**Background**

Small server rooms, studios and labs often have one wall outlet near the rack and a dozen or more low-power devices in it. Loose power strips sag behind the equipment, get switched off by accident, and give no sign of how near the circuit is to its limit. We need a metered power distribution unit for a 19-inch rack, fed from one 120 V wall outlet.

**Goals**

- Sixteen NEMA 5-15R outlets: four at the front, twelve at the rear. Plugs up to 28 mm across must fit side by side.
- Volts, amps, watts and power factor can be read at the front, also in a dark aisle.
- One main switch, safe from a stray hand or cable. Getting at it takes one hand and less than 10 N.
- User-resettable overload protection.
- Surge protection rated for at least 900 J in total, with a sign at the front that it still works.

**Constraints**

- EIA-310 rack, one unit: panel 482.6 mm wide and at most 43.7 mm high with its finish; slots on 465.1 x 31.75 mm; 450 mm between the posts.
- At most 110 mm deep behind the rack posts, cord aside.
- 15 A, 12 A continuous, in a dry room at 0 to 40 °C, running for years without attention.
- A fixed cord with a NEMA 5-15P plug, at least 2 m long, that withstands a pull of 156 N.
- An outlet takes a push of 67 N from a plug and holds a two-blade plug against 13.3 N.
- Earth contact to case: 0.1 ohm or less. Bare live metal stays 2 mm or more from earthed metal.
- At most 2.2 kg with its cord.
- 5,000 a year, at a factory cost of 60 US dollars, tooling spread over three years.

**Design reasoning**

**Twelve outlets in one row**

The rear wall settles the layout. At the common pitch of 38.1 mm, twelve outlets take 11 x 38.1 + 28.6 = 448 mm, which leaves nothing between the posts for a case or a cord. At 31.75 mm they take 378 mm. A 28 mm plug still fits beside its neighbour, and the cord gets the end of the wall. The outlet faces are 32.4 mm round with flats 28.6 mm apart, so the flats must face each other along the row. Turned a quarter, the round sides would overlap. The price is that a bulky adapter covers its neighbour.

I make the case 436 mm wide and 94 mm deep. From the outside of each wall, an outlet block with its insulated terminals reaches in 35.8 mm, so two rows back to back leave 94 - 71.6 = 22 mm for leads. To the left of the front outlets sit the meter and a lamp, both shallow. The meter's housing ends 13 mm behind the panel, so a 180 x 42 mm surge board lies flat above the floor from 16 to 58 mm, clear of the rear terminals.

**Five blocks instead of sixteen sockets**

Sixteen single sockets would need 48 connections. I group the outlets into two pairs at the front and three fours at the rear. In each block three brass strips carry the jaws for line, neutral and earth, and each strip ends in a 6.3 x 0.8 mm tab. That makes 15 connections, and this is a large saving towards the cost aim.

The strips are C260 brass, 0.8 mm, tinned. Phosphor bronze is a better spring but costs more and conducts worse. At 0.8 mm the strip is its own tab, with nothing riveted on. The spine is 5.4 x 0.8 = 4.3 mm², so 15 A gives 3.5 A/mm²; at the tab's detent hole it is 4.0. I estimate 16 N of jaw force on a thin 1.4 mm blade. Two blades with two faces each, at a friction of 0.27, hold 4 x 0.27 x 16 = 17.3 N. All jaws grip at the same depth and the earth pin is 3.5 mm longer than the blades, so earth makes first.

Face and body are moulded in flame-retardant polycarbonate and welded ultrasonically, which needs no screws or snaps and shuts the strips in. Barriers in the body stand between the neutral and earth metal; the shortest way round one is 3.8 mm.

The rear blocks cannot have a screw in the middle of the row, because the steel between two windows is only 2.55 mm wide there. At 12.3 mm above or below the middle the round windows curve away and leave almost 10 mm, so two screws go there, diagonally. At the front, 38.1 mm within a pair leaves room for one central screw. A 67 N push on one outlet levers the block about its far end: 67 x (35.2 + 19.05) / 35.2 = 103 N on that screw. It has 6.3 mm of thread in the plastic, so about 2 MPa in shear.

The front wall is two sheets thick, and a rear face would stand only 1.5 mm out of it. The front outlets also come in pairs at 38.1 mm, so they have their own moulds and strips. That is a costly compromise.

**One wire a pole**

Separate links between five blocks would need 27 crimped ends and two wires on most tabs. Bare bus bars would need guarding in a crowded case. Instead one unbroken 14 AWG wire a pole runs through five insulated flag terminals. It bows 10 mm between neighbours in a row, so that each terminal can be pushed on by itself.

Line runs from the cord through the switch and the surge board, then through a current transformer to the outlets. Neutral is not switched. Three bought varistors of 360 J each lie across the three pairs of conductors. Each has a built-in thermal disconnect with an alarm contact, and the green lamp is fed through all three contacts, so it goes out when any one trips.

**Ears, box and lid**

The cord anchor sits near one ear. A 156 N pull puts 156 x (232.5 + 198) / 465 = 144 N on that ear. Where cage nuts hold the ear off the post, that load acts at the screws, 17 mm from the edge of the chassis. In a 2 mm panel that is 144 x 17 / (43.3 x 2² / 6) = 85 MPa. At 1.5 mm it would be 151 MPa, above the 140 MPa that DC01 steel is sure to bear. So ears folded out of the case sheet are no use, and a flat 2 mm panel is spot-welded to a 1.2 mm chassis. The ear bends about those welds, whose place isn't in the model yet. They must sit close to the chassis edge: 7 mm in, the stress is 144 x 24 / 28.9 = 120 MPa.

Chassis, panel and cover are punched on a turret, which needs no dedicated dies at 5,000 a year. Chassis and cover are then folded, and all three are powder coated. The chassis is floor, front, rear and flanges; the cover is top and both ends. The outlet blocks, the surge board and the leads go in from the open top. Aluminium for all three would save about 0.9 kg, but it is harder to spot-weld, a third as stiff, and oxidises at the earth points. For the cost aim I stay with steel for chassis and panel. The cover is screwed on and not welded, and in steel its 0.46 kg would take the whole to 2.35 kg, 0.15 kg too much. So the cover is aluminium, also 1.2 mm thick, at 0.46 x 2.70 / 7.85 = 0.16 kg. It costs more than a steel one. Thinner sheet fails at the cover screws: their countersinks are 0.85 mm deep, which would leave 0.15 mm of a 1.0 mm sheet.

With no vents, the case sheds the losses, which I estimate at 4 W.

**Keeping hands off the switch**

The switch is a bought, lit rocker with a 15 A thermal breaker inside, so switching, overload protection and reset are one part. Raised bars beside it would stop a palm, but the gap must pass a finger and so passes a cable end too. A hinged lid closes it fully. The lid is frosted polycarbonate, so the light shows. It turns on two pins in a frame clamped under the switch's own flange.

The frame's top bar is the catch: 1.8 mm thick, 3.4 mm high, and 14.5 mm from root to nose. Lifting it the 0.8 mm that the nose bites takes 3 x 2350 x 1.65 x 0.8 / 14.5³ = 3 N. Over a 30 degree ramp with friction, that is also about 3 N at the lid's tab.

**The meter**

A moulded PC-ABS bezel snaps into the panel and carries one board with a backlit display and a tact switch. The switch's long stem is the button for the light. The chassis is cut wider behind every snap-in part of the front, so their barbs grip only the 2 mm panel, with 0.3 mm to spare for powder.

**Order of assembly**

1. Weld the panel to the chassis and coat them. Clinch in the standoffs and the earth stud, and stick down the insulating sheet.
2. Lay the strips into the bodies and weld on the faces. Pass the blocks through the walls from inside and screw them fast.
3. Snap in the meter, the lamp, and the guard with its switch.
4. Screw down the soldered surge board. Fit the cord and its grip; the cord's earth gets a nut to itself, and the bonding leads share a second.
5. Push on the crimped leads, working through the open top.
6. Bond the cover while it lies beside the case, on a 440 mm lead, then screw it on.

**Check against the brief**

- Rack fit: met in width, with the panel at 482.6 mm, slots on 465.1 x 31.75 mm and the body at 436 mm. Height is 43.3 mm plus four coats of 0.07 mm, so 43.6 mm. That leaves only 0.1 mm for scatter in the folds, to be tested on the first cases.
- Depth: met, 99 mm to the cord grip's flange.
- Sixteen outlets, 28 mm plugs: met; the closest pitch is 31.75 mm.
- Readings in the dark: the display is backlit, but the metering circuit and its supply are still to be designed; accuracy to be tested.
- Switch protected, under 10 N: about 3 N by calculation, to be tested. One hand is enough, as the open lid hangs by itself.
- Resettable overload protection: met by the breaker.
- Surge: met, 3 x 360 = 1,080 J by rating, with the lamp as its sign.
- 12 A continuous at 40 °C: to be tested.
- Years without attention: not shown; the jaws' hold must be measured again after ageing in heat.
- Cord: length met at 2.4 m. The 156 N pull is to be tested on the grip and the ear, which is at 120 MPa with its welds 7 mm in.
- Plug push of 67 N and hold of 13.3 N: 17.3 N of hold by calculation; both to be tested.
- Earth path of 0.1 ohm: to be tested on every unit. The earth joint on the aluminium cover must also be tested for oxidation.
- Live spacing: met in the outlet blocks, where the tip of a rear screw comes nearest, 2.7 mm from a strip. On the surge board, to be checked on the first boards.
- Mass: likely, but not yet certain. With the aluminium cover, about 1.7 kg plus 0.35 kg of cord and leads is 2.05 kg. With only 0.15 kg to spare on estimated masses, the first units must be weighed, cord included.
- Cost of 60 dollars: not costed. Parts, labour and tooling over 15,000 units must be added up before release. Turret-punched steel, brass strips, 15 connections and bought switch, lamp and cord serve it.

Two more weak spots remain. The open lid hangs about 34 mm below the panel, barely clear of the next unit's face, so anything that stands out there will stop it. And a tripped varistor cannot be replaced by the user. Both stay open: the buyer must be asked what will sit below the lid, and whether a tripped unit may go back for repair.

design.py (build123d, millimetres) builds the pieces and their assembly, and ends with product, the parts list, where each made piece names the folder of its shop programs. Its other words: bodies: what moves as one, the first standing still; joins: how the copies of a body hold; joints: a tree, each at 0 in the pose drawn; after: joints that move first; holds_by: the pair that keeps a setting, or hand, or load; lifted: off the floor for this move; stops: copies that meet at the end of a range; cables: drawn only; order: each copy with the way it comes from, and how far; show: about six seconds of the product at work; limbs: a latch, tab or flap that bends as part of its piece; yearly: how many are made in a year; spec: the ratings, loads, sizes and flows of such a product; tools: tool points with their payload. Part 1 of 2:

FILE: design.py
"""1U metered rack power distribution unit: sixteen NEMA 5-15R outlets, 120 V, 15 A."""
from math import atan, cos, degrees, radians, sin

from build123d import *


# Case, y = 0 at the back of the front panel
WIDTH, DEPTH, HEIGHT = 436, 94, 43.3  # with its powder the case is 43.6 high
SHEET, BEND_R = 1.2, 1
POWDER_ROOM = 0.3  # in every snap's grip and round its neck
OUTER_R = BEND_R + SHEET
WALL_H = HEIGHT - SHEET
MID = HEIGHT / 2
INSIDE_X = WIDTH / 2 - SHEET
TRAY_X = INSIDE_X - 0.2  # the coated cover slips over the coated chassis
END_FOLD_X = TRAY_X - OUTER_R
FOOT_X, TOP_X = END_FOLD_X - 2, TRAY_X - BEND_R  # half the length of the long bends
RELIEF_H = OUTER_R + SHEET / 2  # bend reliefs in the floor's corners
TOP_FLANGE, END_FLANGE, END_INSET = 13, 12, OUTER_R + 2
COVER_FRONT, COVER_FOOT = 0.2, 0.2
PANEL, PANEL_T, EAR_R, RACK_HOLES, EAR_SLOT = 482.6, 2, 4, (465.1, 31.75), (10, 7)  # EIA-310, 19 inch, 1U
TOP_SCREWS = [(x, y) for x in (-199, 0, 199) for y in (8, 87.5)]
END_SCREWS = [(y, 6.5) for y in (11, DEPTH - 11)]
M3, COLLAR_H, SINK_D, SINK_HOLE = 3, 1.1, 5.6, 3.9  # the tapped collars, 2.3 of thread in all
COVER_STUD, STUD_D = (182, 69), 4
FLOOR_STUD, WASHER_T, LUG_T, LUG_END, NUT_H = (-198, 40), 0.5, 0.8, (13.5, 0, 2), 3.2
BOND_LUGS = (45, -45, -135)  # the ways of the earth leads to outlets, surge board and cover
METER_X, LAMP_X, BREAKER_X, CORD_X = -114, -38, 199, -198
LAMP_HOLE, GRIP_HOLE, BREAKER_HOLE, METER_HOLE = 6.4, (16, 14), (13.4, 27.4), (66.6, 33)
LAMP_ROOM, BREAKER_ROOM, METER_ROOM = 10, (14.4, 30), (70, 33.4)  # behind the panel, the chassis clears their barbs
LAMP_Z, GRIP_L = -6, 8

# Tabs 6.3 x 0.8 (IEC 61210) and their terminals
TAB_W, TAB_T, TAB_L, TAB_CHAMFER, TAB_HOLE, TAB_HOLE_AT = 6.3, 0.8, 8, 1, 1.65, 4
SLEEVE, PUSH_ON_L, FLAG_L, FLAG_BARREL, BOARD_TAB_H = (8.5, 3.6), 16, 11.5, (5, 14), 10
LEAD, THIN = 3, 1.4  # 14 AWG and 24 AWG, both insulated for 300 V
BUS_BOW = 10  # the slack between two flag terminals, so that each goes onto its tab by itself

# Outlet blocks, z = 0 at the outside of the chassis. NEMA 5-15R: slots 12.7 apart, earth 11.9 off.
DUPLEX_X = (40, 113)
DUPLEX = {"outlets": 2, "pitch": 38.1, "length": 70.4, "screws": [(0, 0)], "panel": PANEL_T}
GANG_X = (-111.5, 15.5, 142.5)
GANG = {"outlets": 4, "pitch": 31.75, "length": 126.6, "screws": [(-31.75, 12.3), (31.75, -12.3)], "panel": 0}
FACE_D, FACE_W, FACE_PROUD, FACE_WALL = 32.4, 28.6, 3.5, 2
OUTLET_HOLE = (FACE_D + 0.6, FACE_W + 0.6)
BLADE_X, BLADE_Y, EARTH_X = 2.5, 6.35, -9.4
NEUTRAL_SLOT, LINE_SLOT, SLOT_W, EARTH_HOLE, FUNNEL = 8.8, 7.2, 2.2, 5.3, 1.2
BLOCK_H, BLOCK_WALL, SEAM_Z, STEP, FLOOR_Z = 34.4, 1.8, -2.6, 1, -19
DIRECTOR = 0.4  # a ridge on the body's rim for the ultrasonic weld; it is drawn whole, before the horn sinks the body by this much
RIM_Z = SEAM_Z - DIRECTOR
RIB, RIB_L, TAB_RIB_L = 1.3, 21, 5
BARRIER_Z, BARRIERS = -9, [(-2, 3.95, 25), (BLADE_X, 9.7, 12)]  # x, y and length
POCKET_X, POCKET_L = -4.8, 15  # the walls that part the three jaws of an outlet
BOSS_D, PILOT_D, SCREW_HOLE = 5.8, 2.45, 3.2
DRAFT = 0.5

# Contact strips
# t: thickness and bend radius; gap: before the bends are rounded; root: from the blade's middle to the inner leg and to the spine; tab: its x
BLADE_JAWS = {"t": TAB_T, "gap": 0.45, "root": (0.85, 1.7), "width": 11, "tab": 0}  # 16 N on a blade of 1.4, and still elastic on one of 1.9
EARTH_JAWS = {"t": TAB_T, "gap": 3.5, "root": (2.4, 2.4), "width": 5.5, "tab": 7}  # 10 N on the pin
GRIP_Z, LEAN_Z, SPINE_Z, SPINE_END, FLARE, FLARE_ANGLE = -3.5, -10.6, (-16.8, -11.4), 1.2, 2.5, 35
TAB_TIP = FLOOR_Z - BLOCK_WALL - 1 - TAB_L

# Meter
BEZEL, BEZEL_PROUD, BEZEL_WALL = (70, 38), 3, 2
WINDOW, WINDOW_X, BUTTON_X, BUTTON_D = (40, 27.5), -3.5, 27, 3.5
DISH_X, DISH_H, DISH_DEPTH = (-27, 23.5), (23, 33), 0.4
CASE, CASE_WALL, CASE_DEPTH = (66, 32.6), 1.3, 15
ARM_W, ARM_L, SLIT, BARB, SNAP_Z = 8, 11, 1.2, 0.9, -PANEL_T - POWDER_ROOM
DISPLAY, PCB, BOARD_R = (44, 29.4, 6), 1.6, 1
METER_BOARD, METER_SCREWS, METER_SCREW_HOLE = (62, 29.4), (56, 23), 2.4
METER_BOSS_H = DISPLAY[2] + 0.3
METER_BOARD_Z = BEZEL_PROUD - BEZEL_WALL - METER_BOSS_H
METER_PLUG = (-15, 9)
KEY_BODY, KEY_H, KEY_TRAVEL = (6, 6, 3.5), 9, 0.25

# Breaker and its guard
BREAKER, BREAKER_FLANGE, BREAKER_TABS, WING = (13, 27, 26), (16, 30, 2), (9, 0, -9), (8, 0.7)
ROCKER, ROCKER_Z, ROCKER_THROW = (10.4, 20), 2.5, 20
GUARD_W, GUARD_PLATE, LID_WALL = 23, 1.2, 1.5
LID_TOP, LID_CROWN, LID_FOOT_Z = (17.2, 5.3), (-1, 13), 7.5
HINGE_Y, HINGE_Z, KNUCKLE_R, LUG_R, LUG_X, LUG_NOTCH, PIN_D = -17.3, 5.8, 2.2, 1.8, (5.7, 9.7), 3, 1.6
PIN_SEAT, PIN_EYE = PIN_D - 0.01, PIN_D + 0.25  # the widest seat for a 1.5 spring pin, which is 1.62 to 1.75 when loose
LID_HANGS, LID_OPEN = 170, 183  # the open lid hangs short of its stop
FINGER_TAB, FINGER_Z = (7, 4.6), 3.7
CATCH_Y, CATCH_T, CATCH_H, CATCH_ROOT, CATCH_SLIT, CATCH_LIFT = 18.4, 1.8, 3.4, 6, 1.2, 4.5
NOSE_X, NOSE_W, NOSE, NOSE_Z, LEDGE = 8.5, 3, 1, (1.7, 3.4, 5.4), (5, 1, 0.8)  # the nose bites 0.8 over the ledge

# Surge board
SURGE_BOARD, SURGE_AT, SURGE_SCREW_HOLE = (180, 42), (-90, 37), 3.2
SURGE_SCREWS = [(x, y) for x in (-85, 0, 85) for y in (-16, 16)]
STANDOFF_D, STANDOFF_H = 4.2, 8
FILM, FILM_SIZE, FILM_R, FILM_HOLE = 0.5, (SURGE_BOARD[0] + 5, SURGE_BOARD[1] + 1.5), 3, 5
LINE_Y, NEUTRAL_Y = 6, -4
BOARD_TABS = {"line in": (5, LINE_Y), "line out": (-6, LINE_Y), "neutral in": (5, NEUTRAL_Y), "neutral out": (-6, NEUTRAL_Y), "earth": (68, NEUTRAL_Y)}
VARISTOR, VARISTORS = (14, 28, 28), [(x, NEUTRAL_Y) for x in (23, 39, 55)]
METER_SOCKET, LAMP_SOCKET = (-58.5, -11), (68, -15)
SENSOR_AT, SENSOR, SENSOR_BORE = (-76, 0), (24, 11, 24), 9.5  # the current transformer; a terminal passes its bore

# Cord, with a NEMA 5-15P plug: blades 6.35 x 1.5 x 16.5, pin 4.75 x 20
CORD_D, PLUG_AT, PLUG_TURN, PLUG_ROLL, PLUG_L = 9, (158, 267, 20), 13, 15, 40
THUMB_AT, THUMB_R, THUMB_DEPTH, FLANK = (7.9, 9.6, -14), 12, 1, 34  # a thumb dish in each slanted flank
CORD_LEAD = [(-198, 135, 20), (-190, 172, 17), (-164, 194, 11), (-125, 204, 6)]
COIL_OUTER = [(-50, 207), (20, 213), (88, 211), (138, 220), (161, 258), (132, 299), (70, 310), (5, 311), (-60, 305), (-94, 264)]
COIL_INNER = [(-42, 236), (22, 241), (86, 239), (114, 247), (124, 263), (108, 279), (66, 281), (5, 280), (-36, 277), (-58, 258)]
COIL_TURNS, CORD_TAIL = 4, [(-36, 244, 5), (10, 248, 11), (65, 251, 16)]

BOTTOM = (Align.CENTER, Align.CENTER, Align.MIN)
TOP = (Align.CENTER, Align.CENTER, Align.MAX)


def front(x):
    return Location((x, 0, MID), (90, 0, 0))


def on_panel(x):
    return front(x) * Pos(Z=PANEL_T)


def rear(x):
    return Location((x, DEPTH, MID), (90, 180, 0))


def below(z):
    """A sketch plane at z that looks down; x stays, y is mirrored."""
    return Plane((0, 0, z), x_dir=(1, 0, 0), z_dir=(0, 0, -1))


def outlet_xs(block):
    return [(i - (block["outlets"] - 1) / 2) * block["pitch"] for i in range(block["outlets"])]


def grid(size):
    return [(i * size[0] / 2, j * size[1] / 2) for i in (-1, 1) for j in (-1, 1)]


def flatted(d, across):
    """A circle with two upright flats."""
    with BuildSketch() as shape:
        Circle(d / 2)
        Rectangle(across, d, mode=Mode.INTERSECT)
    return shape.sketch


STRIP_PLACES = [Pos(BLADE_X, BLADE_Y), Pos(BLADE_X, -BLADE_Y) * Rot(Z=180), Pos(EARTH_X, 0)]  # neutral, line, earth


def tabs():
    """The x and y of each strip's tab in its block."""
    kinds = (BLADE_JAWS, BLADE_JAWS, EARTH_JAWS)
    return [tuple((place * Pos(jaws["tab"], jaws["root"][1] + jaws["t"] / 2)).position)[:2] for place, jaws in zip(STRIP_PLACES, kinds)]


def standoffs():
    return [(SURGE_AT[0] + x, SURGE_AT[1] + y) for x, y in SURGE_SCREWS]


def wall_cutouts():
    """Front and rear: (x, height above the middle) of the outlet windows and of their screws."""
    rows = [(DUPLEX, DUPLEX_X, 1), (GANG, GANG_X, -1)]
    return [([(at + x, 0) for at in row for x in outlet_xs(block)], [(at + way * x, y) for at in row for x, y in block["screws"]]) for block, row, way in rows]


def front_holes(meter, lamp, breaker):
    windows, screws = wall_cutouts()[0]
    with BuildSketch() as holes:
        with Locations(*windows):
            add(flatted(*OUTLET_HOLE))
        with Locations(*screws):
            Circle(SCREW_HOLE / 2)
        with Locations((METER_X, 0)):
            Rectangle(*meter)
        with Locations((LAMP_X, 0)):
            Circle(lamp / 2)
        with Locations((BREAKER_X, 0)):
            Rectangle(*breaker)
    return holes.sketch


def make_front_panel():
    with BuildPart() as panel:
        with BuildSketch():
            RectangleRounded(PANEL, HEIGHT, EAR_R)
            with Locations(*grid(RACK_HOLES)):
                SlotOverall(*EAR_SLOT, mode=Mode.SUBTRACT)
            add(front_holes(METER_HOLE, LAMP_HOLE, BREAKER_HOLE), mode=Mode.SUBTRACT)
        extrude(amount=PANEL_T)
    return panel.part


def make_chassis():
    rear_windows, rear_screws = wall_cutouts()[1]
    with BuildPart() as chassis:
        with BuildSketch(Plane.YZ):
            with Locations((DEPTH / 2, WALL_H / 2)):
                RectangleRounded(DEPTH, WALL_H, OUTER_R)
                RectangleRounded(DEPTH - 2 * SHEET, WALL_H - 2 * SHEET, BEND_R, mode=Mode.SUBTRACT)
            with Locations((DEPTH / 2, WALL_H)):
                Rectangle(DEPTH - 2 * TOP_FLANGE, WALL_H, mode=Mode.SUBTRACT)
        extrude(amount=TOP_X, both=True)
        with Locations((FOOT_X + TOP_X / 2, DEPTH / 2), (-FOOT_X - TOP_X / 2, DEPTH / 2)):
            Box(TOP_X, DEPTH, RELIEF_H, align=BOTTOM, mode=Mode.SUBTRACT)
        with BuildSketch(Plane.XZ.offset(-END_INSET)):  # end flanges
            with Locations((0, END_FLANGE)):
                RectangleRounded(2 * TRAY_X, 2 * END_FLANGE, OUTER_R)
                RectangleRounded(2 * (TRAY_X - SHEET), 2 * (END_FLANGE - SHEET), BEND_R, mode=Mode.SUBTRACT)
                Rectangle(WIDTH, 2 * END_FLANGE, align=(Align.CENTER, Align.MIN), mode=Mode.SUBTRACT)
        extrude(amount=2 * END_INSET - DEPTH)
        with BuildSketch(Plane(front(0))):
            add(front_holes(METER_ROOM, LAMP_ROOM, BREAKER_ROOM))
        with BuildSketch(Plane(front(0)).offset(SHEET - DEPTH)):
            with Locations(*rear_windows):
                add(flatted(*OUTLET_HOLE))
            with Locations(*rear_screws):
                Circle(SCREW_HOLE / 2)
            with Locations((CORD_X, 0)):
                add(flatted(*GRIP_HOLE))
        extrude(amount=-SHEET, mode=Mode.SUBTRACT)
        with Locations(*[place * Pos(Z=-2 * SHEET) for place in cover_screw_places(TRAY_X + SHEET)]):  # tapped collars
            Cylinder((M3 + SHEET) / 2, COLLAR_H, align=TOP)
            Cylinder(M3 / 2, 4 * SHEET, mode=Mode.SUBTRACT)
        with Locations(*standoffs()):
            Cylinder(STANDOFF_D / 2, SHEET, align=BOTTOM, mode=Mode.SUBTRACT)
        with Locations(FLOOR_STUD):
            Cylinder(STUD_D / 2, SHEET, align=BOTTOM, mode=Mode.SUBTRACT)
    return chassis.part


def cover_screw_places(end=WIDTH / 2):
    return [Pos(x, y, HEIGHT) for x, y in TOP_SCREWS] + [Location((side * end, y, z), (0, side * 90, 0)) for side in (-1, 1) for y, z in END_SCREWS]


def make_cover():
    with BuildPart() as cover:
        with BuildSketch(Plane.XZ.offset(-COVER_FRONT)):
            RectangleRounded(WIDTH, 2 * HEIGHT, OUTER_R)
            RectangleRounded(2 * INSIDE_X, 2 * WALL_H, BEND_R, mode=Mode.SUBTRACT)
        extrude(amount=COVER_FRONT - DEPTH)
        split(bisect_by=Plane.XY.offset(COVER_FOOT))
        with Locations(*cover_screw_places()):
            CounterSinkHole(SINK_HOLE / 2, SINK_D / 2, depth=2 * SHEET, counter_sink_angle=90)
        with Locations((*COVER_STUD, HEIGHT)):
            Hole(STUD_D / 2, depth=SHEET)
    return cover.part


def outlet_boss(d, across, height):
    with BuildPart() as boss:
        with BuildSketch():
            Rectangle(across, 2 * d)
        extrude(amount=height, taper=1)
        Cone(d / 2, d / 2 - height * sin(radians(1)), height, rotation=(0, 0, 90), align=BOTTOM, mode=Mode.INTERSECT)
        fillet(boss.edges().group_by(Axis.Z)[-1], 0.5)
    return boss.part


def outlet_face(block):
    outlets = [(x, 0) for x in outlet_xs(block)]
    gaps = [(x + block["pitch"] / 2, 0) for x, _ in outlets[:-1]]
    screws = [(x, -y) for x, y in block["screws"]]
    top = block["panel"] + FACE_PROUD
    back, reach = SEAM_Z - STEP, SEAM_Z - STEP - SPINE_Z[1] - DIRECTOR - 0.1
    boss = outlet_boss(FACE_D, FACE_W, SHEET + top)
    hollow = outlet_boss(FACE_D - 2 * FACE_WALL, FACE_W - 2 * FACE_WALL + 1, top - FACE_WALL - back)
    with BuildPart() as face:
        with BuildSketch(Plane.XY.offset(SEAM_Z)):
            RectangleRounded(block["length"], BLOCK_H, 3)
        extrude(amount=-SHEET - SEAM_Z)
        with BuildSketch(below(SEAM_Z)):  # the step that locates the body for welding
            RectangleRounded(block["length"] - 2 * BLOCK_WALL - 0.2, BLOCK_H - 2 * BLOCK_WALL - 0.2, 1.2)
        extrude(amount=STEP)
        with Locations(*[(x, 0, -SHEET) for x, _ in outlets]):
            add(boss)
        with Locations(*[(x, 0, back) for x, _ in outlets]):
            add(hollow, mode=Mode.SUBTRACT)
        with BuildSketch(below(back)):  # ribs that hold the strips down
            with Locations(*gaps):
                Rectangle(RIB, RIB_L)
        extrude(amount=reach, taper=DRAFT)
        with BuildSketch(below(back)):  # cross ribs that back the tabs when a terminal is pushed on
            *poles, earth = [(0, -y) for _, y in tabs()]
            with Locations(*poles):
                Rectangle(TAB_RIB_L, RIB)
            with Locations(earth):  # only on its tab's side, clear of the body's barrier
                Rectangle(TAB_RIB_L / 2, RIB, align=(Align.MAX, Align.CENTER))
        extrude(amount=reach, taper=DRAFT)
        with BuildSketch(below(top - FACE_WALL)):  # walls down to the barriers give each pole its own pocket
            with Locations(*[(x + POCKET_X, 0) for x, _ in outlets]):
                Rectangle(RIB, RIB_L)
                Rectangle(POCKET_L, RIB, align=(Align.MIN, Align.CENTER))
        extrude(amount=top - FACE_WALL - BARRIER_Z - DIRECTOR - 0.2, taper=DRAFT)
        with BuildSketch(below(back)):
            with Locations(*screws):
                Circle(BOSS_D / 2)
        extrude(amount=reach, taper=DRAFT)
        with Locations(*[(x, y, -SHEET) for x, y in block["screws"]]):
            Cone(PILOT_D / 2 - 0.05, PILOT_D / 2 + 0.05, 9, align=TOP, mode=Mode.SUBTRACT)
        for length, y in ((NEUTRAL_SLOT, BLADE_Y), (LINE_SLOT, -BLADE_Y)):
            with Locations(*[(x + BLADE_X, y, top) for x, _ in outlets]):
                Box(length, SLOT_W, FACE_WALL, align=TOP, mode=Mode.SUBTRACT)
            with BuildSketch(below(top)):
                with Locations(*[(x + BLADE_X, -y) for x, _ in outlets]):
                    Rectangle(length + 2 * FUNNEL, SLOT_W + 2 * FUNNEL)
            extrude(amount=FUNNEL, taper=45, mode=Mode.SUBTRACT)
        with Locations(*[(x + EARTH_X, 0, top) for x, _ in outlets]):
            Cylinder(EARTH_HOLE / 2, FACE_WALL, align=TOP, mode=Mode.SUBTRACT)
            Box(EARTH_HOLE / 2, EARTH_HOLE, FACE_WALL, align=(Align.MAX, Align.CENTER, Align.MAX), mode=Mode.SUBTRACT)
    return face.part


def outlet_body(block):
    with BuildPart() as body:
        with BuildSketch(below(RIM_Z)):
            RectangleRounded(block["length"], BLOCK_H, 3)
        extrude(amount=RIM_Z - FLOOR_Z + BLOCK_WALL, taper=1)
        fillet(body.edges().group_by(Axis.Z)[0], 2)
        with BuildSketch(below(RIM_Z)):
            RectangleRounded(block["length"] - 2 * BLOCK_WALL, BLOCK_H - 2 * BLOCK_WALL, 1.2)
        extrude(amount=RIM_Z - FLOOR_Z, taper=1, mode=Mode.SUBTRACT)
        fillet(body.faces().filter_by(Plane.XY).sort_by(Axis.Z)[1].edges(), 0.6)
        with BuildSketch(Plane.XY.offset(FLOOR_Z)):  # barriers between and beside the jaws
            for shift, y, length in BARRIERS:
                with Locations(*[(x + shift, side * y) for x in outlet_xs(block) for side in (-1, 1)]):
                    Rectangle(length, RIB)
        extrude(amount=BARRIER_Z - FLOOR_Z, taper=DRAFT)
        with Locations(*[(x, y, FLOOR_Z) for x, y in tabs()]):
            Box(TAB_W + 0.4, TAB_T + 0.4, BLOCK_WALL, align=TOP, mode=Mode.SUBTRACT)
        with BuildSketch(Plane.XY.offset(RIM_Z)):  # the energy director
            RectangleRounded(block["length"] - BLOCK_WALL + 2 * DIRECTOR, BLOCK_H - BLOCK_WALL + 2 * DIRECTOR, 2.5)
            offset(amount=-2 * DIRECTOR, mode=Mode.SUBTRACT)
        extrude(amount=DIRECTOR, taper=35)
    return body.part


def jaw_line(jaws):
    """The middle line (y, z) of a pair of jaws, from the outer one's tip down, across and up to the inner one's."""
    inner, outer, grip, low = (v + jaws["t"] / 2 for v in (*jaws["root"], jaws["gap"] / 2, FLOOR_Z))
    tip_y, tip_z = grip + FLARE * sin(radians(FLARE_ANGLE)), GRIP_Z + FLARE * cos(radians(FLARE_ANGLE))
    return [(tip_y, tip_z), (grip, GRIP_Z), (outer, LEAN_Z), (outer, low), (-inner, low), (-grip, GRIP_Z), (-tip_y, tip_z)]


def contact_strip(block, jaws):
    xs, t = outlet_xs(block), jaws["t"]
    with BuildPart() as strip:
        with BuildSketch(*[Plane.YZ.offset(x) for x in xs]):
            with BuildLine():
                FilletPolyline(*jaw_line(jaws), radius=1.5 * t)
            trace(line_width=t)
        extrude(amount=jaws["width"] / 2, both=True)
        with BuildSketch(Plane.XZ.offset(-jaws["root"][1])) as flat:  # spine and tab
            with Locations((0, SPINE_Z[1])):
                Rectangle(xs[-1] - xs[0] + jaws["width"] + 2 * SPINE_END, SPINE_Z[1] - SPINE_Z[0], align=(Align.CENTER, Align.MAX))
            with Locations((jaws["tab"], SPINE_Z[1])):
                Rectangle(TAB_W, SPINE_Z[1] - TAB_TIP, align=(Align.CENTER, Align.MAX))
            chamfer(flat.vertices().group_by(Axis.Y)[0], TAB_CHAMFER)
            with Locations((jaws["tab"], TAB_TIP + TAB_HOLE_AT)):  # for the terminal's detent
                Circle(TAB_HOLE / 2, mode=Mode.SUBTRACT)
        extrude(amount=-t)
    return strip.part


def make_duplex_face():
    return outlet_face(DUPLEX)


def make_duplex_body():
    return outlet_body(DUPLEX)


def make_duplex_strip():
    return contact_strip(DUPLEX, BLADE_JAWS)


def make_duplex_earth_strip():
    return contact_strip(DUPLEX, EARTH_JAWS)


def make_gang_face():
    return outlet_face(GANG)


def make_gang_body():
    return outlet_body(GANG)


def make_gang_strip():
    return contact_strip(GANG, BLADE_JAWS)


def make_gang_earth_strip():
    return contact_strip(GANG, EARTH_JAWS)

def meter_room():
    with BuildPart() as room:
        with BuildSketch(Plane.XY.offset(-CASE_DEPTH)):
            RectangleRounded(CASE[0] - 2 * CASE_WALL + 0.26, CASE[1] - 2 * CASE_WALL + 0.26, 0.6)
        extrude(amount=CASE_DEPTH + BEZEL_PROUD - BEZEL_WALL, taper=DRAFT)
    return room.part

def make_meter_bezel():
    end = CASE[0] / 2
    with BuildPart() as bezel:
        with BuildSketch():
            RectangleRounded(*BEZEL, 2)
        extrude(amount=BEZEL_PROUD, taper=2)
        fillet(bezel.edges().group_by(Axis.Z)[-1], 0.5)
        with BuildSketch(below(0)):
            RectangleRounded(*CASE, 1.5)
        extrude(amount=CASE_DEPTH, taper=DRAFT)
        add(meter_room(), mode=Mode.SUBTRACT)
        with BuildSketch(below(BEZEL_PROUD)):  # a shallow dish at each end
            for inner, outer in zip(DISH_X, (1 - BEZEL[0] / 2, BEZEL[0] / 2 - 1)):
                with Locations(((inner + outer) / 2, 0)):
                    run = abs(outer - inner)
                    Trapezoid(DISH_H[1], run, degrees(atan(2 * run / (DISH_H[1] - DISH_H[0]))), rotation=90 if inner > 0 else -90)
        extrude(amount=DISH_DEPTH, taper=55, mode=Mode.SUBTRACT)
        with Locations((WINDOW_X, 0, BEZEL_PROUD)):
            Box(*WINDOW, BEZEL_WALL, align=TOP, mode=Mode.SUBTRACT)
        with Locations((BUTTON_X, 0, BEZEL_PROUD)):
            Hole(BUTTON_D / 2 + 0.25, depth=BEZEL_WALL)
        with BuildSketch(below(BEZEL_PROUD - BEZEL_WALL)):
            with Locations(*grid(METER_SCREWS)):
                Circle(2.25)
        extrude(amount=METER_BOSS_H, taper=1)
        with Locations(*[(x, y, METER_BOARD_Z) for x, y in grid(METER_SCREWS)]):
            Cone(0.95, 0.85, METER_BOSS_H - 0.4, align=BOTTOM, mode=Mode.SUBTRACT)
        with BuildSketch(Plane.YZ.offset(end - 2), Plane.YZ.offset(-end - 2)):  # a snap arm in each end wall
            Rectangle(ARM_W + 2 * SLIT, ARM_L - SNAP_Z, align=(Align.CENTER, Align.MAX))
            with Locations((0, SNAP_Z)):
                Rectangle(ARM_W, ARM_L, align=(Align.CENTER, Align.MAX), mode=Mode.SUBTRACT)
        extrude(amount=4, mode=Mode.SUBTRACT)
        with BuildSketch(Plane.XZ):
            Polygon((end - 0.5, SNAP_Z), (end - 0.5, SNAP_Z - 4.5), (end + BARB, SNAP_Z - 0.6), (end + BARB, SNAP_Z), align=None)
            mirror(about=Plane.YZ)
        extrude(amount=ARM_W / 2, both=True)
    return bezel.part


def bare_board(size, screws, hole):
    with BuildPart() as board:
        with BuildSketch():
            RectangleRounded(*size, BOARD_R)
            with Locations(*screws):
                Circle(hole / 2, mode=Mode.SUBTRACT)
        extrude(amount=PCB)
    return board.part


def make_meter_board():
    return bare_board(METER_BOARD, grid(METER_SCREWS), METER_SCREW_HOLE)


def make_surge_board():
    return bare_board(SURGE_BOARD, SURGE_SCREWS, SURGE_SCREW_HOLE)


def make_insulating_sheet():
    with BuildPart() as film:
        with BuildSketch():
            RectangleRounded(*FILM_SIZE, FILM_R)
            with Locations(*SURGE_SCREWS):
                Circle(FILM_HOLE / 2, mode=Mode.SUBTRACT)
        extrude(amount=FILM)
    return film.part


def make_guard_frame():
    foot = HINGE_Y - KNUCKLE_R
    with BuildPart() as frame:
        with BuildSketch():
            with Locations((0, foot)):
                Rectangle(GUARD_W, CATCH_Y + CATCH_T - foot, align=(Align.CENTER, Align.MIN))
            Rectangle(*BREAKER_HOLE, mode=Mode.SUBTRACT)
            Rectangle(WING[0] + 0.4, BREAKER_HOLE[1] + 2 * WING[1], mode=Mode.SUBTRACT)
            with Locations((-CATCH_ROOT, CATCH_Y - CATCH_SLIT)):  # the slit under the top bar, round at its root
                Rectangle(GUARD_W, CATCH_SLIT + CATCH_T, align=Align.MIN, mode=Mode.SUBTRACT)
                Circle(CATCH_SLIT / 2, align=(Align.CENTER, Align.MIN), mode=Mode.SUBTRACT)
        extrude(amount=GUARD_PLATE)
        with BuildSketch():  # the top bar, which springs from its left end
            with Locations((0, CATCH_Y)):
                Rectangle(GUARD_W, CATCH_T, align=(Align.CENTER, Align.MIN))
        extrude(amount=CATCH_H, taper=DRAFT)
        with BuildSketch(Plane.YZ.offset(NOSE_X)):  # the detent's nose: one ramp holds the lid, the other lets it shut
            back = CATCH_Y + CATCH_T - 0.15
            Polygon((CATCH_Y, NOSE_Z[0]), (back, NOSE_Z[0]), (back - 0.15, NOSE_Z[2]), (CATCH_Y + 0.4, NOSE_Z[2]), (CATCH_Y - NOSE, NOSE_Z[1]), align=None)
        extrude(amount=NOSE_W / 2, both=True)
        with BuildPart():  # hinge lugs
            with BuildSketch(Plane.YZ):
                with Locations((HINGE_Y, HINGE_Z)):
                    Circle(KNUCKLE_R)
                    Rectangle(2 * LUG_R, HINGE_Z, align=(Align.CENTER, Align.MAX))
                    Circle(PIN_SEAT / 2, mode=Mode.SUBTRACT)
            extrude(amount=GUARD_W / 2, both=True)
            with BuildSketch():
                with Locations(*[(side * sum(LUG_X) / 2, HINGE_Y) for side in (-1, 1)]):
                    Rectangle(LUG_X[1] - LUG_X[0], 2 * LUG_R)
            add(extrude(amount=HINGE_Z + KNUCKLE_R, taper=1, mode=Mode.PRIVATE), mode=Mode.INTERSECT)
    return frame.part


def lid_room(wall):
    with BuildPart() as room:
        with BuildSketch(Plane.YZ):
            with BuildLine(mode=Mode.PRIVATE):
                dome = ThreePointArc(LID_TOP, LID_CROWN, (HINGE_Y - KNUCKLE_R, LID_FOOT_Z))
            with Locations(dome.arc_center):
                Circle(dome.radius - wall)
        extrude(amount=GUARD_W / 2, both=True)
        with BuildSketch():
            with Locations((0, LID_TOP[0] - wall)):
                Rectangle(GUARD_W - 2 * wall, 40, align=(Align.CENTER, Align.MAX))
        extrude(amount=LID_CROWN[1], taper=DRAFT, mode=Mode.INTERSECT)
    return room.part


def make_guard_lid():
    foot = HINGE_Y - KNUCKLE_R
    with BuildPart() as lid:
        with BuildSketch(Plane.YZ):
            with BuildLine():
                Polyline((HINGE_Y, HINGE_Z - KNUCKLE_R), (HINGE_Y + LUG_NOTCH, GUARD_PLATE), (LID_TOP[0], GUARD_PLATE), LID_TOP)
                ThreePointArc(LID_TOP, LID_CROWN, (foot, LID_FOOT_Z))
                Line((foot, LID_FOOT_Z), (foot, HINGE_Z))
                CenterArc((HINGE_Y, HINGE_Z), KNUCKLE_R, 180, 90)
            make_face()
        extrude(amount=GUARD_W / 2, both=True)
        with BuildSketch(Plane.XY.offset(GUARD_PLATE)):
            with Locations((0, foot)):
                Rectangle(GUARD_W, LID_TOP[0] - foot, align=(Align.CENTER, Align.MIN))
        extrude(amount=LID_CROWN[1], taper=DRAFT, mode=Mode.INTERSECT)
        fillet([e for e in lid.edges() if e.center().Z > LID_FOOT_Z + 2], 1)
        add(lid_room(LID_WALL), mode=Mode.SUBTRACT)
        with Locations((NOSE_X, LID_TOP[0], GUARD_PLATE)):  # the ledge for the detent
            Box(LEDGE[0], 2 * LEDGE[1], LEDGE[2], align=BOTTOM)
        with BuildSketch(Plane.XY.offset(FINGER_Z)):  # the finger tab
            with Locations((0, LID_TOP[0] - 0.5)):
                Ellipse(FINGER_TAB[0] / 2, FINGER_TAB[1])
                Rectangle(GUARD_W, 2 * FINGER_TAB[1], align=(Align.CENTER, Align.MAX), mode=Mode.SUBTRACT)
        extrude(amount=LID_WALL)
        with BuildSketch():  # room for the lugs
            with Locations(*[(side * sum(LUG_X) / 2, HINGE_Y) for side in (-1, 1)]):
                Rectangle(LUG_X[1] - LUG_X[0] + 0.6, 2 * LUG_NOTCH)
        extrude(amount=LID_CROWN[1], taper=DRAFT, mode=Mode.SUBTRACT)
        with Locations((0, HINGE_Y, HINGE_Z)):
            Cylinder(PIN_EYE / 2, GUARD_W, rotation=(0, 90, 0), mode=Mode.SUBTRACT)
    return lid.part


# Bought pieces

def cross_recess(size, z):
    with BuildPart() as recess:
        with BuildSketch(below(z)):
            Rectangle(size, size / 4)
            Rectangle(size / 4, size)
        extrude(amount=size / 2)
        with Locations((0, 0, z)):
            Cone(size / 8, size / 2, size / 2, align=TOP, mode=Mode.INTERSECT)
    return recess.part


def make_cover_screw():
    with BuildPart() as screw:
        Cone(SINK_HOLE / 2, SINK_D / 2, (SINK_D - SINK_HOLE) / 2, align=TOP)
        Cylinder(M3 / 2, 4, align=TOP)
        add(cross_recess(3.2, 0), mode=Mode.SUBTRACT)
    return screw.part


def pan_screw(d, length, head, high):
    with BuildPart() as screw:
        Cylinder(head / 2, high, align=BOTTOM)
        fillet(screw.edges().sort_by(Axis.Z)[-1], high / 2)
        Cylinder(d / 2, length, align=TOP)
        chamfer(screw.edges().sort_by(Axis.Z)[0], d / 8)
        add(cross_recess(d, high), mode=Mode.SUBTRACT)
    return screw.part


def ring(outside, bore, high):
    with BuildPart() as part:
        Cylinder(outside / 2, high, align=BOTTOM)
        if bore:
            Hole(bore / 2)
    return part.part


def make_outlet_screw():
    return pan_screw(2.9, 9.5, 5.5, 2.4)


def make_meter_screw():
    return pan_screw(2.2, 6.5, 4.2, 1.8)


def make_board_screw():
    return pan_screw(M3, 6, 5.6, 2.4)


def make_standoff():
    return ring(STANDOFF_D, M3, STANDOFF_H)


def make_earth_stud():
    return ring(STUD_D, 0, 15)


def make_cover_stud():
    return ring(STUD_D, 0, 8)


def make_toothed_washer():
    return ring(8, 4.3, WASHER_T)


def make_hinge_pin():
    return ring(PIN_D, 0, 6)


def make_earth_nut():
    with BuildPart() as nut:
        with BuildSketch():
            RegularPolygon(3.5, 6, major_radius=False)
            Circle(STUD_D / 2, mode=Mode.SUBTRACT)
        extrude(amount=NUT_H)
    return nut.part


def make_earth_lug():
    with BuildPart() as lug:
        with BuildSketch():
            Circle(4)
            Rectangle(8, 4, align=(Align.MIN, Align.CENTER))
            Circle(2.15, mode=Mode.SUBTRACT)
        extrude(amount=LUG_T)
        with BuildSketch(Plane.YZ.offset(LUG_END[0])):
            with Locations((0, LUG_END[2])):
                Circle(2)
        extrude(amount=-7)
    return lug.part


def tab_sleeve(length):
    with BuildPart() as sleeve:
        Box(*SLEEVE, length, align=TOP)
        Box(TAB_W, TAB_T - 0.04, TAB_L, align=TOP, mode=Mode.SUBTRACT)
    return sleeve.part


def make_push_on_terminal():
    return tab_sleeve(PUSH_ON_L)


def make_flag_terminal():
    with BuildPart() as terminal:
        add(tab_sleeve(FLAG_L))
        with Locations((0, 0, -FLAG_L)):
            Cylinder(FLAG_BARREL[0] / 2, FLAG_BARREL[1], rotation=(0, 90, 0))
            Cylinder(LEAD / 2, FLAG_BARREL[1], rotation=(0, 90, 0), mode=Mode.SUBTRACT)
    return terminal.part


def make_board_tab():
    with BuildPart() as tab:
        Box(TAB_W, TAB_T, BOARD_TAB_H, align=BOTTOM)
        Box(SLEEVE[0], TAB_T, BOARD_TAB_H - TAB_L - 0.5, align=BOTTOM)
    return tab.part


def make_varistor():
    with BuildPart() as varistor:
        Box(*VARISTOR, align=BOTTOM)
        fillet(varistor.edges().filter_by(Axis.X).group_by(Axis.Z)[-1], 4)
    return varistor.part


def make_current_transformer():
    with BuildPart() as sensor:
        Box(*SENSOR, align=BOTTOM)
        fillet(sensor.edges().filter_by(Axis.Y).group_by(Axis.Z)[-1], 10)
        with Locations((0, 0, SENSOR[2] / 2)):
            Cylinder(SENSOR_BORE / 2, SENSOR[1], rotation=(90, 0, 0), mode=Mode.SUBTRACT)
    return sensor.part


def make_breaker():
    end = BREAKER[1] / 2
    with BuildPart() as breaker:
        with Locations((0, 0, GUARD_PLATE)):
            Box(*BREAKER_FLANGE, align=BOTTOM)
            Box(*BREAKER, align=TOP)
        with Locations(*[(0, y, GUARD_PLATE - BREAKER[2]) for y in BREAKER_TABS]):
            Box(TAB_W, TAB_T, TAB_L + 1, align=TOP)
        with Locations((0, end - 1.5, 0), (0, 1.5 - end, 0)):  # room behind the snap wings
            Box(BREAKER[0], 1.2, 13, align=TOP, mode=Mode.SUBTRACT)
        with BuildSketch(Plane.YZ):
            Polygon((end, SNAP_Z), (end, SNAP_Z - 6), (end + WING[1], SNAP_Z), align=None)
            mirror(about=Plane.YZ)
        extrude(amount=WING[0] / 2, both=True)
        with Locations((0, 0, ROCKER_Z - 2)):
            Box(ROCKER[0] + 0.4, ROCKER[1] + 2, 5, align=BOTTOM, mode=Mode.SUBTRACT)
        with Locations((0, 0, ROCKER_Z)):
            Cylinder(0.6, BREAKER[0], rotation=(0, 90, 0))
    return breaker.part


def make_rocker():
    """About its pivot, at mid throw; either half of its underside stops on the floor of the case."""
    half, rise = ROCKER[1] / 2, radians(ROCKER_THROW / 2)
    with BuildPart() as rocker:
        with BuildSketch(Plane.YZ):
            heel = half * sin(rise) / cos(rise) - 2 / cos(rise)
            Polygon((0, -1.7), (half, heel), (half - 0.5, 4), (0, 3), (0.5 - half, 4), (-half, heel), align=None)
            Circle(0.65, mode=Mode.SUBTRACT)
        extrude(amount=ROCKER[0] / 2, both=True)
    return rocker.part


def make_display():
    with BuildPart() as display:
        Box(*DISPLAY, align=BOTTOM)
    return display.part


def make_tact_switch():
    with BuildPart() as switch:
        Box(*KEY_BODY, align=BOTTOM)
        with Locations((0, 0, KEY_BODY[2])):
            Hole(BUTTON_D / 2 + 0.05, depth=1.5 + KEY_TRAVEL)
    return switch.part


def make_button():
    with BuildPart() as button:
        with Locations((0, 0, KEY_H)):
            Cylinder(BUTTON_D / 2, KEY_H - KEY_BODY[2] + 1.5, align=TOP)
        fillet(button.edges().sort_by(Axis.Z)[-1], 0.5)
    return button.part


def make_surge_lamp():
    with BuildPart() as lamp:
        Cylinder(2.5, 8.6, align=BOTTOM)
        fillet(lamp.edges().sort_by(Axis.Z)[-1], 2.4)
        Cylinder(2.9, 1, align=BOTTOM)
        Box(3, 0.5, 4, align=TOP)
    return lamp.part


def snap_bush(flange, proud, hole, wall, barb, length, bore):
    """Turned about z: a flange on the wall, a neck in its hole, a barb behind it."""
    neck, shoulder = (hole - POWDER_ROOM) / 2, -wall - POWDER_ROOM
    with BuildPart() as bush:
        with BuildSketch(Plane.XZ):
            Polygon((bore / 2, -length), (neck - 0.1, -length), (hole / 2 + barb, shoulder), (neck, shoulder), (neck, 0), (flange / 2, 0), (flange / 2 - 0.3, proud), (bore / 2, proud), align=None)
        revolve(axis=Axis.Z)
    return bush.part


def make_lamp_clip():
    return snap_bush(7.4, 0.5, LAMP_HOLE, PANEL_T, 0.4, 5, 5)


def make_cord_grip():
    with BuildPart() as grip:
        add(snap_bush(19, 5, GRIP_HOLE[0], SHEET, 0.7, GRIP_L, CORD_D - 0.6))
        with Locations(*[(side * ((GRIP_HOLE[1] - POWDER_ROOM) / 2 + 2), 0) for side in (-1, 1)]):
            Box(4, GRIP_HOLE[0] + 2, GRIP_L, align=TOP, mode=Mode.SUBTRACT)
    return grip.part


def make_plug():
    """The face at z = 0, the earth pin toward +y."""
    with BuildPart() as plug:
        for z, grow in ((0, 1), (-3, 1), (-8, 0.9), (-22, 0.85), (-26, 0.55)):
            with BuildSketch(Plane.XY.offset(z)) as section:
                Polygon(*[(grow * x, 3.5 + grow * y) for x, y in ((-13, -12), (13, -12), (13, 1), (5, 13), (-5, 13), (-13, 1))], align=None)
                fillet(section.vertices(), 3 * grow)
        loft(ruled=True)
        x, y, z = Vector(THUMB_AT) + Vector(cos(radians(FLANK)), sin(radians(FLANK))) * (THUMB_R - THUMB_DEPTH)
        with Locations((x, y, z), (-x, y, z)):
            Sphere(THUMB_R, mode=Mode.SUBTRACT)
        with Locations((0, 3.5, -PLUG_L)):
            Cone(5.3, 6, PLUG_L - 25, align=BOTTOM)
        with Locations(*[(0, 3.5, 2 - PLUG_L + 4 * i) for i in range(3)]):
            Cylinder(7, 2)
    return plug.part


def make_plug_blade():
    with BuildPart() as blade:
        Box(1.5, 6.35, 16.5, align=BOTTOM)
        fillet(blade.edges().filter_by(Axis.X).group_by(Axis.Z)[-1], 2)
        with Locations((0, 0, 12.5)):
            Cylinder(1.6, 2, rotation=(0, 90, 0), mode=Mode.SUBTRACT)
    return blade.part


def make_plug_earth_pin():
    with BuildPart() as pin:
        Cylinder(4.75 / 2, 20, align=BOTTOM)
        fillet(pin.edges().sort_by(Axis.Z)[-1], 2)
    return pin.part


# Places

duplexes, gangs = [front(x) for x in DUPLEX_X], [rear(x) for x in GANG_X]
meter, guard, lamp, grip = on_panel(METER_X), on_panel(BREAKER_X), on_panel(LAMP_X), rear(CORD_X)
meter_board = meter * Pos(Z=METER_BOARD_Z - PCB)
surge_board = Pos(*SURGE_AT, STANDOFF_H)
plug = Pos(PLUG_AT) * Rot(Z=90 + PLUG_TURN) * Rot(X=90) * Rot(Z=PLUG_ROLL)
floor_stud, cover_stud = Pos(FLOOR_STUD), Location((*COVER_STUD, HEIGHT), (180, 0, 0))
sensor = surge_board * Pos(*SENSOR_AT, PCB)
board_tabs = [surge_board * Pos(*at, PCB) for at in BOARD_TABS.values()]
push_ons = [*[guard * Pos(0, y, GUARD_PLATE - BREAKER[2] - 1) for y in BREAKER_TABS], *[place * Pos(Z=BOARD_TAB_H - TAB_L) * Rot(X=180) for place in board_tabs]]
flags = [[place * Pos(*at, TAB_TIP + TAB_L) for place in duplexes + gangs] for at in tabs()]  # neutral, line, earth
# On the floor's stud the cord's earth has the first nut to itself, and three bonding leads share the second.
cord_seat, cover_seat = floor_stud * Pos(Z=SHEET + WASHER_T), cover_stud * Pos(Z=SHEET + WASHER_T)
bond_seat = cord_seat * Pos(Z=LUG_T + NUT_H + WASHER_T)
lugs = [cord_seat * Rot(Z=90), *[bond_seat * Pos(Z=i * LUG_T) * Rot(Z=way) for i, way in enumerate(BOND_LUGS)], cover_seat * Rot(Z=180)]

if __name__ == "__main__":
    duplex_face, duplex_body, duplex_strip, duplex_earth = make_duplex_face(), make_duplex_body(), make_duplex_strip(), make_duplex_earth_strip()
    gang_face, gang_body, gang_strip, gang_earth = make_gang_face(), make_gang_body(), make_gang_strip(), make_gang_earth_strip()
    nut, lug, push_on, flag, board_tab, blade = make_earth_nut(), make_earth_lug(), make_push_on_terminal(), make_flag_terminal(), make_board_tab(), make_plug_blade()
    cover_screw, outlet_screw, meter_screw, board_screw = make_cover_screw(), make_outlet_screw(), make_meter_screw(), make_board_screw()
    standoff, washer, hinge_pin, varistor = make_standoff(), make_toothed_washer(), make_hinge_pin(), make_varistor()
    neutral, line, earth = STRIP_PLACES
    assembly = Compound(children=[
        Location() * make_chassis(),  # Chassis-1
        front(0) * make_front_panel(),  # Front panel-1
        Location() * make_cover(),  # Cover-1
        *[place * cover_screw for place in cover_screw_places()],  # Cover screw
        *[place * duplex_face for place in duplexes],  # Duplex face
        *[place * duplex_body for place in duplexes],  # Duplex body
        *[place * pole * duplex_strip for place in duplexes for pole in (neutral, line)],  # Duplex contact strip
        *[place * earth * duplex_earth for place in duplexes],  # Duplex earth strip
        *[place * gang_face for place in gangs],  # Gang face
        *[place * gang_body for place in gangs],  # Gang body
        *[place * pole * gang_strip for place in gangs for pole in (neutral, line)],  # Gang contact strip
        *[place * earth * gang_earth for place in gangs],  # Gang earth strip
        *[place * Pos(*at, block["panel"]) * outlet_screw for row, block in ((duplexes, DUPLEX), (gangs, GANG)) for place in row for at in block["screws"]],  # Outlet screw
        *[place * flag for pole in flags for place in pole],  # Flag terminal
        meter * make_meter_bezel(),  # Meter bezel-1
        meter_board * make_meter_board(),  # Meter board-1
        meter * Pos(WINDOW_X, 0, METER_BOARD_Z) * make_display(),  # Display-1
        meter * Pos(BUTTON_X, 0, METER_BOARD_Z) * make_tact_switch(),  # Tact switch-1
        meter * Pos(BUTTON_X, 0, METER_BOARD_Z) * make_button(),  # Button-1
        *[meter_board * Pos(at) * Rot(X=180) * meter_screw for at in grid(METER_SCREWS)],  # Meter screw
        lamp * make_lamp_clip(),  # Lamp clip-1
        lamp * Pos(Z=LAMP_Z) * make_surge_lamp(),  # Surge lamp-1
        guard * make_guard_frame(),  # Guard frame-1
        guard * make_guard_lid(),  # Guard lid-1
        *[guard * Location((side * GUARD_W / 2, HINGE_Y, HINGE_Z), (0, -side * 90, 0)) * hinge_pin for side in (-1, 1)],  # Hinge pin
        guard * make_breaker(),  # Breaker-1
        guard * Pos(Z=ROCKER_Z) * Rot(X=ROCKER_THROW / 2) * make_rocker(),  # Rocker-1
        *[place * push_on for place in push_ons],  # Push-on terminal
        *[Pos(at) * standoff for at in standoffs()],  # Standoff
        Pos(*SURGE_AT, SHEET) * make_insulating_sheet(),  # Insulating sheet-1
        surge_board * make_surge_board(),  # Surge board-1
        *[place * board_tab for place in board_tabs],  # Board tab
        *[surge_board * Pos(*at, PCB) * varistor for at in VARISTORS],  # Varistor
        sensor * make_current_transformer(),  # Current transformer-1
        *[surge_board * Pos(*at, PCB) * board_screw for at in SURGE_SCREWS],  # Board screw
        floor_stud * make_earth_stud(),  # Earth stud-1
        cover_stud * make_cover_stud(),  # Cover stud-1
        *[place * Pos(Z=-WASHER_T) * washer for place in (cord_seat, bond_seat, cover_seat)],  # Toothed washer
        *[place * lug for place in lugs],  # Earth lug
        *[place * Pos(Z=LUG_T) * nut for place in (lugs[0], *lugs[-2:])],  # Earth nut
        grip * make_cord_grip(),  # Cord grip-1
        plug * make_plug(),  # Plug-1
        *[plug * Pos(side * BLADE_Y, 0) * blade for side in (-1, 1)],  # Plug blade
        plug * Pos(0, BLADE_X - EARTH_X) * make_plug_earth_pin(),  # Plug earth pin-1
    ])


# Wiring

def point(place, at=(0, 0, 0)):
    return [round(v, 2) for v in (place * Pos(at)).position]

def cable(d, colour, points, start, end):
    """A lead through the points, which leaves along start, runs straight through flag terminals and arrives along end."""
    ways = [start, *[(Vector(b[0] - a[0], 0, 0) if at in flag_mouths else Vector(b) - Vector(a)).normalized() for a, at, b in zip(points, points[1:], points[2:])], end]
    return {"d": d, "finish": colour + " plastic", "through": [["case", [round(v, 2) for v in at], [round(v, 3) for v in way]] for at, way in zip(points, ways)]}


def coil():
    """The cord lies in turns that close in from the outer outline to the inner one."""
    mix = lambda a, b, turn: a + (b - a) * turn / (COIL_TURNS - 1)
    return [(mix(a[0], b[0], turn), mix(a[1], b[1], turn), CORD_D / 2) for turn in range(COIL_TURNS) for a, b in zip(COIL_OUTER, COIL_INNER)]


def copies(name, count, first=1):
    return [f"{name}-{i}" for i in range(first, first + count)]


UP, DOWN, LEFT, RIGHT, FORE, AFT = (0, 0, 1), (0, 0, -1), (-1, 0, 0), (1, 0, 0), (0, -1, 0), (0, 1, 0)
tab_load, tab_line, tab_lamp, line_in, line_out, neutral_in, neutral_out, surge_earth = (point(place, (0, 0, -PUSH_ON_L)) for place in push_ons)
cord_lug, outlet_lug, surge_lug, bond_lug, cover_lug = (point(place, LUG_END) for place in lugs)
cord_end, bore = point(grip, (0, 0, -GRIP_L)), [point(sensor, (0, side * SENSOR[1] / 2, SENSOR[2] / 2)) for side in (-1, 1)]
# for each pole and block, the left and the right mouth of its flag terminal
neutrals, lines, earths = ([sorted(point(place, (side * FLAG_BARREL[1] / 2, 0, -FLAG_L)) for side in (-1, 1)) for place in pole] for pole in flags)
flag_mouths = [mouth for pair in neutrals + lines + earths for mouth in pair]


def bus(mouths):
    """One unbroken wire is crimped in all flag terminals of a pole: it runs along the rear, round at the right and back along the front."""
    front_1, front_2, rear_1, rear_2, rear_3 = mouths
    slack = lambda a, b, bow: ((a[1][0] + b[0][0]) / 2, a[1][1] + bow, a[1][2])
    x, _, z = rear_3[1]
    return [*rear_1, slack(rear_1, rear_2, BUS_BOW), *rear_2, slack(rear_2, rear_3, BUS_BOW), *rear_3, (x + 4, rear_3[1][1], z), (x + 16, DEPTH / 2, z), (x, front_2[1][1], z),
            *front_2[::-1], slack(front_1, front_2, -BUS_BOW), *front_1[::-1]]


cables = [
    cable(CORD_D, "black", [cord_end, point(grip, (0, 0, 8)), *CORD_LEAD, *coil(), *CORD_TAIL, point(plug, (0, 3.5, 2 - PLUG_L))], AFT, Plane(plug).z_dir),
    cable(LEAD, "black", [cord_end, (-190, 68, 31), (-165, 57, 38), (-100, 56, 38), (-10, 56, 38), (150, 56, 38), (190, 58, 28), tab_line], FORE, FORE),
    cable(LEAD, "white", [cord_end, (-195, 62, 27), (-178, 38, 37), (-140, 28, 38), (-100, 26, 38), (-88, 30, 36), neutral_in], FORE, DOWN),
    cable(LEAD, "green", [cord_end, (-203, 72, 26), (-209, 56, 26), (-210, 46, 18), (-208, 56, 11), (-207, 72, 8), (-199, 72, 5), cord_lug], FORE, FORE),  # the slackest core, so the last to tear
    cable(LEAD, "black", [tab_load, (192, 50, 34), (150, 51, 38), (-10, 51, 38), (-70, 51, 38), (-83, 46, 36), line_in], AFT, DOWN),
    cable(LEAD, "black", [line_out, (-104, 41, 34), (-130, 34, 33), (-156, 20, 27), (-165, 22, 23), *bore, (-162, 54, 18), (-145, 61, 14), *bus(lines)], UP, LEFT),  # through the current transformer
    cable(LEAD, "white", [neutral_out, (-103, 36, 38), (-125, 43, 38), (-137, 48, 31), (-133, 60, 30), *bus(neutrals), (31, 34, 30), (24, 40, 29), (34, 46, 26), (70, 46, 19), (150, 46, 19), (190, 53, 14), tab_lamp], UP, FORE),
    cable(LEAD, "green", [outlet_lug, (-180, 58, 13), (-164, 63, 23), (-140, 62, 24), *bus(earths)], Plane(lugs[1]).x_dir, LEFT),
    cable(LEAD, "green", [surge_lug, (-181, 22, 14), (-172, 16, 29), (-145, 16, 36), (-90, 16, 35), (-40, 16, 35), (-26, 17, 35), (-22, 27, 36), surge_earth], Plane(lugs[2]).x_dir, DOWN),
    cable(LEAD, "green", [bond_lug, (-211, 22, 16), (-203, 17, 26), (-192, 30, 24), (-182, 48, 27), (-160, 53, 34), (-90, 54, 34), (-10, 54, 34), (80, 54, 34), (100, 36, 35), (120, 42, 34), (128, 56, 35), (142, 68, 37), cover_lug],
          Plane(lugs[3]).x_dir, RIGHT),  # 440 long: the cover can lie beside the case while its nut is tightened
    *[cable(THIN, colour, [point(lamp, (side, 0, LAMP_Z - 4)), (LAMP_X + 6 + side, 14 - side, 24), (-16 + side, 14 - side, 27), (-14 + side, 22 + side, 25), (-21 + side, 22, 19), point(surge_board * Pos(LAMP_SOCKET), (side, 0, PCB))], AFT, DOWN) for colour, side in (("blue", -1.27), ("red", 1.27))],
    cable(3.5, "grey", [point(surge_board, (*METER_SOCKET, PCB)), (-148, 25, 20), (-143, 21, 28), (-132, 19, 30), point(meter_board, (*METER_PLUG, 0))], UP, FORE),  # five cores, sheathed
]


# Assembly

def block_steps(kind, i):
    """The strips are laid into the body and the face is welded on."""
    out = FORE if kind == "Duplex" else AFT
    return {"group": f"{kind} {i}", "steps": [
        {"put": [f"{kind} body-{i}"]},
        {"put": [*copies(f"{kind} contact strip", 2, 2 * i - 1), f"{kind} earth strip-{i}"], "from": out, "travel": 30},
        {"put": [f"{kind} face-{i}"], "from": out, "travel": 15}]}


def put(names, way, travel):
    return {"put": names if isinstance(names, list) else [names], "from": way, "travel": travel}


def made(name, material, finish):
    return {name: {"folder": name.lower().replace(" ", "_"), "material": material, "finish": finish}}


BLOCKS = [("Duplex", i + 1) for i in range(len(DUPLEX_X))] + [("Gang", i + 1) for i in range(len(GANG_X))]
POSTS, TABS = len(SURGE_SCREWS), len(BOARD_TABS)
ON_BOARD = [*copies("Board tab", TABS), *copies("Varistor", len(VARISTORS)), "Current transformer-1"]
# the strip under each flag terminal: neutral, line and earth, block by block
STRIPS = [f"{kind} contact strip-{2 * i - pole}" for pole in (1, 0) for kind, i in BLOCKS] + [f"{kind} earth strip-{i}" for kind, i in BLOCKS]
FLAGS = list(zip(copies("Flag terminal", len(STRIPS)), STRIPS))
POWDER, BLACK, FROSTED = "#333338 paint", "#2a2a2d plastic", "#dcdce6 clear"
SWITCH = "lit rocker switch with thermal circuit breaker 125 V 15 A, snap-in"
TACT = "tact switch 6 x 6 x 9, 1.6 N"
CORD_SET = "moulded NEMA 5-15P plug 125 V 15 A on a 3 x 14 AWG SJT cord"

product = {
    "name": "1U metered 16-outlet rack PDU",
    "yearly": 5000,
    "pieces": {
        **made("Chassis", "steel DC01", POWDER), **made("Front panel", "steel DC01", POWDER), **made("Cover", "aluminium 5052", POWDER),
        **made("Duplex face", "PC V0", BLACK), **made("Duplex body", "PC V0", BLACK),
        **made("Duplex contact strip", "brass C260", "tin"), **made("Duplex earth strip", "brass C260", "tin"),
        **made("Gang face", "PC V0", BLACK), **made("Gang body", "PC V0", BLACK),
        **made("Gang contact strip", "brass C260", "tin"), **made("Gang earth strip", "brass C260", "tin"),
        **made("Meter bezel", "PC-ABS V0", BLACK), **made("Meter board", "FR4", "green plastic"),
        **made("Surge board", "FR4", "green plastic"), **made("Insulating sheet", "PC V0", "white plastic"),
        **made("Guard frame", "PC V0", FROSTED), **made("Guard lid", "PC V0", FROSTED),
        "Cover screw": {"bought": "undercut countersunk cross screw M3 x 4", "material": "steel", "finish": "blackened steel", "grams": 0.3,
                        "threads": [{"male": True, "d": M3, "pitch": 0.5, "from": [0, 0, -0.85], "to": [0, 0, -4]}]},
        "Outlet screw": {"bought": "TAPPING 2.9x9.5", "finish": "blackened steel"},
        "Meter screw": {"bought": "TAPPING 2.2x6.5"},
        "Board screw": {"bought": "ISO7045 M3x6"},
        "Standoff": {"bought": "STANDOFF M3x8"},
        "Earth stud": {"bought": "STUD M4x15"},
        "Cover stud": {"bought": "STUD M4x8", "finish": "blackened steel"},  # black zinc plate
        "Earth nut": {"bought": "ISO4032 M4"},
        "Toothed washer": {"bought": "toothed lock washer DIN 6797 M4", "material": "spring steel", "finish": "zinc steel", "grams": 0.2},
        "Earth lug": {"bought": "crimp ring terminal M4, 14 AWG", "material": "copper", "finish": "tin", "grams": 0.8},
        "Push-on terminal": {"bought": "insulated push-on terminal 6.3 x 0.8", "material": "PA6", "finish": "blue plastic", "grams": 1},  # tinned brass in a PA6 sleeve
        "Flag terminal": {"bought": "insulated flag terminal 6.3 x 0.8 with detent, crimped on a through wire of 14 AWG", "material": "PA6", "finish": "blue plastic", "grams": 1.2},  # likewise
        "Board tab": {"bought": "solder tab terminal 6.3 x 0.8 for circuit boards", "material": "brass", "finish": "tin", "grams": 0.5},  # without its two legs
        "Varistor": {"bought": "self-tripping varistor 150 V 360 J in a V0 case, with built-in thermal disconnect and alarm contact", "material": "PBT-GF30 V0", "finish": "grey plastic", "grams": 14},
        "Current transformer": {"bought": "current transformer 1000:1, 20 A, 4 kV, for circuit boards", "material": "PBT-GF30 V0", "finish": "black plastic", "grams": 16},
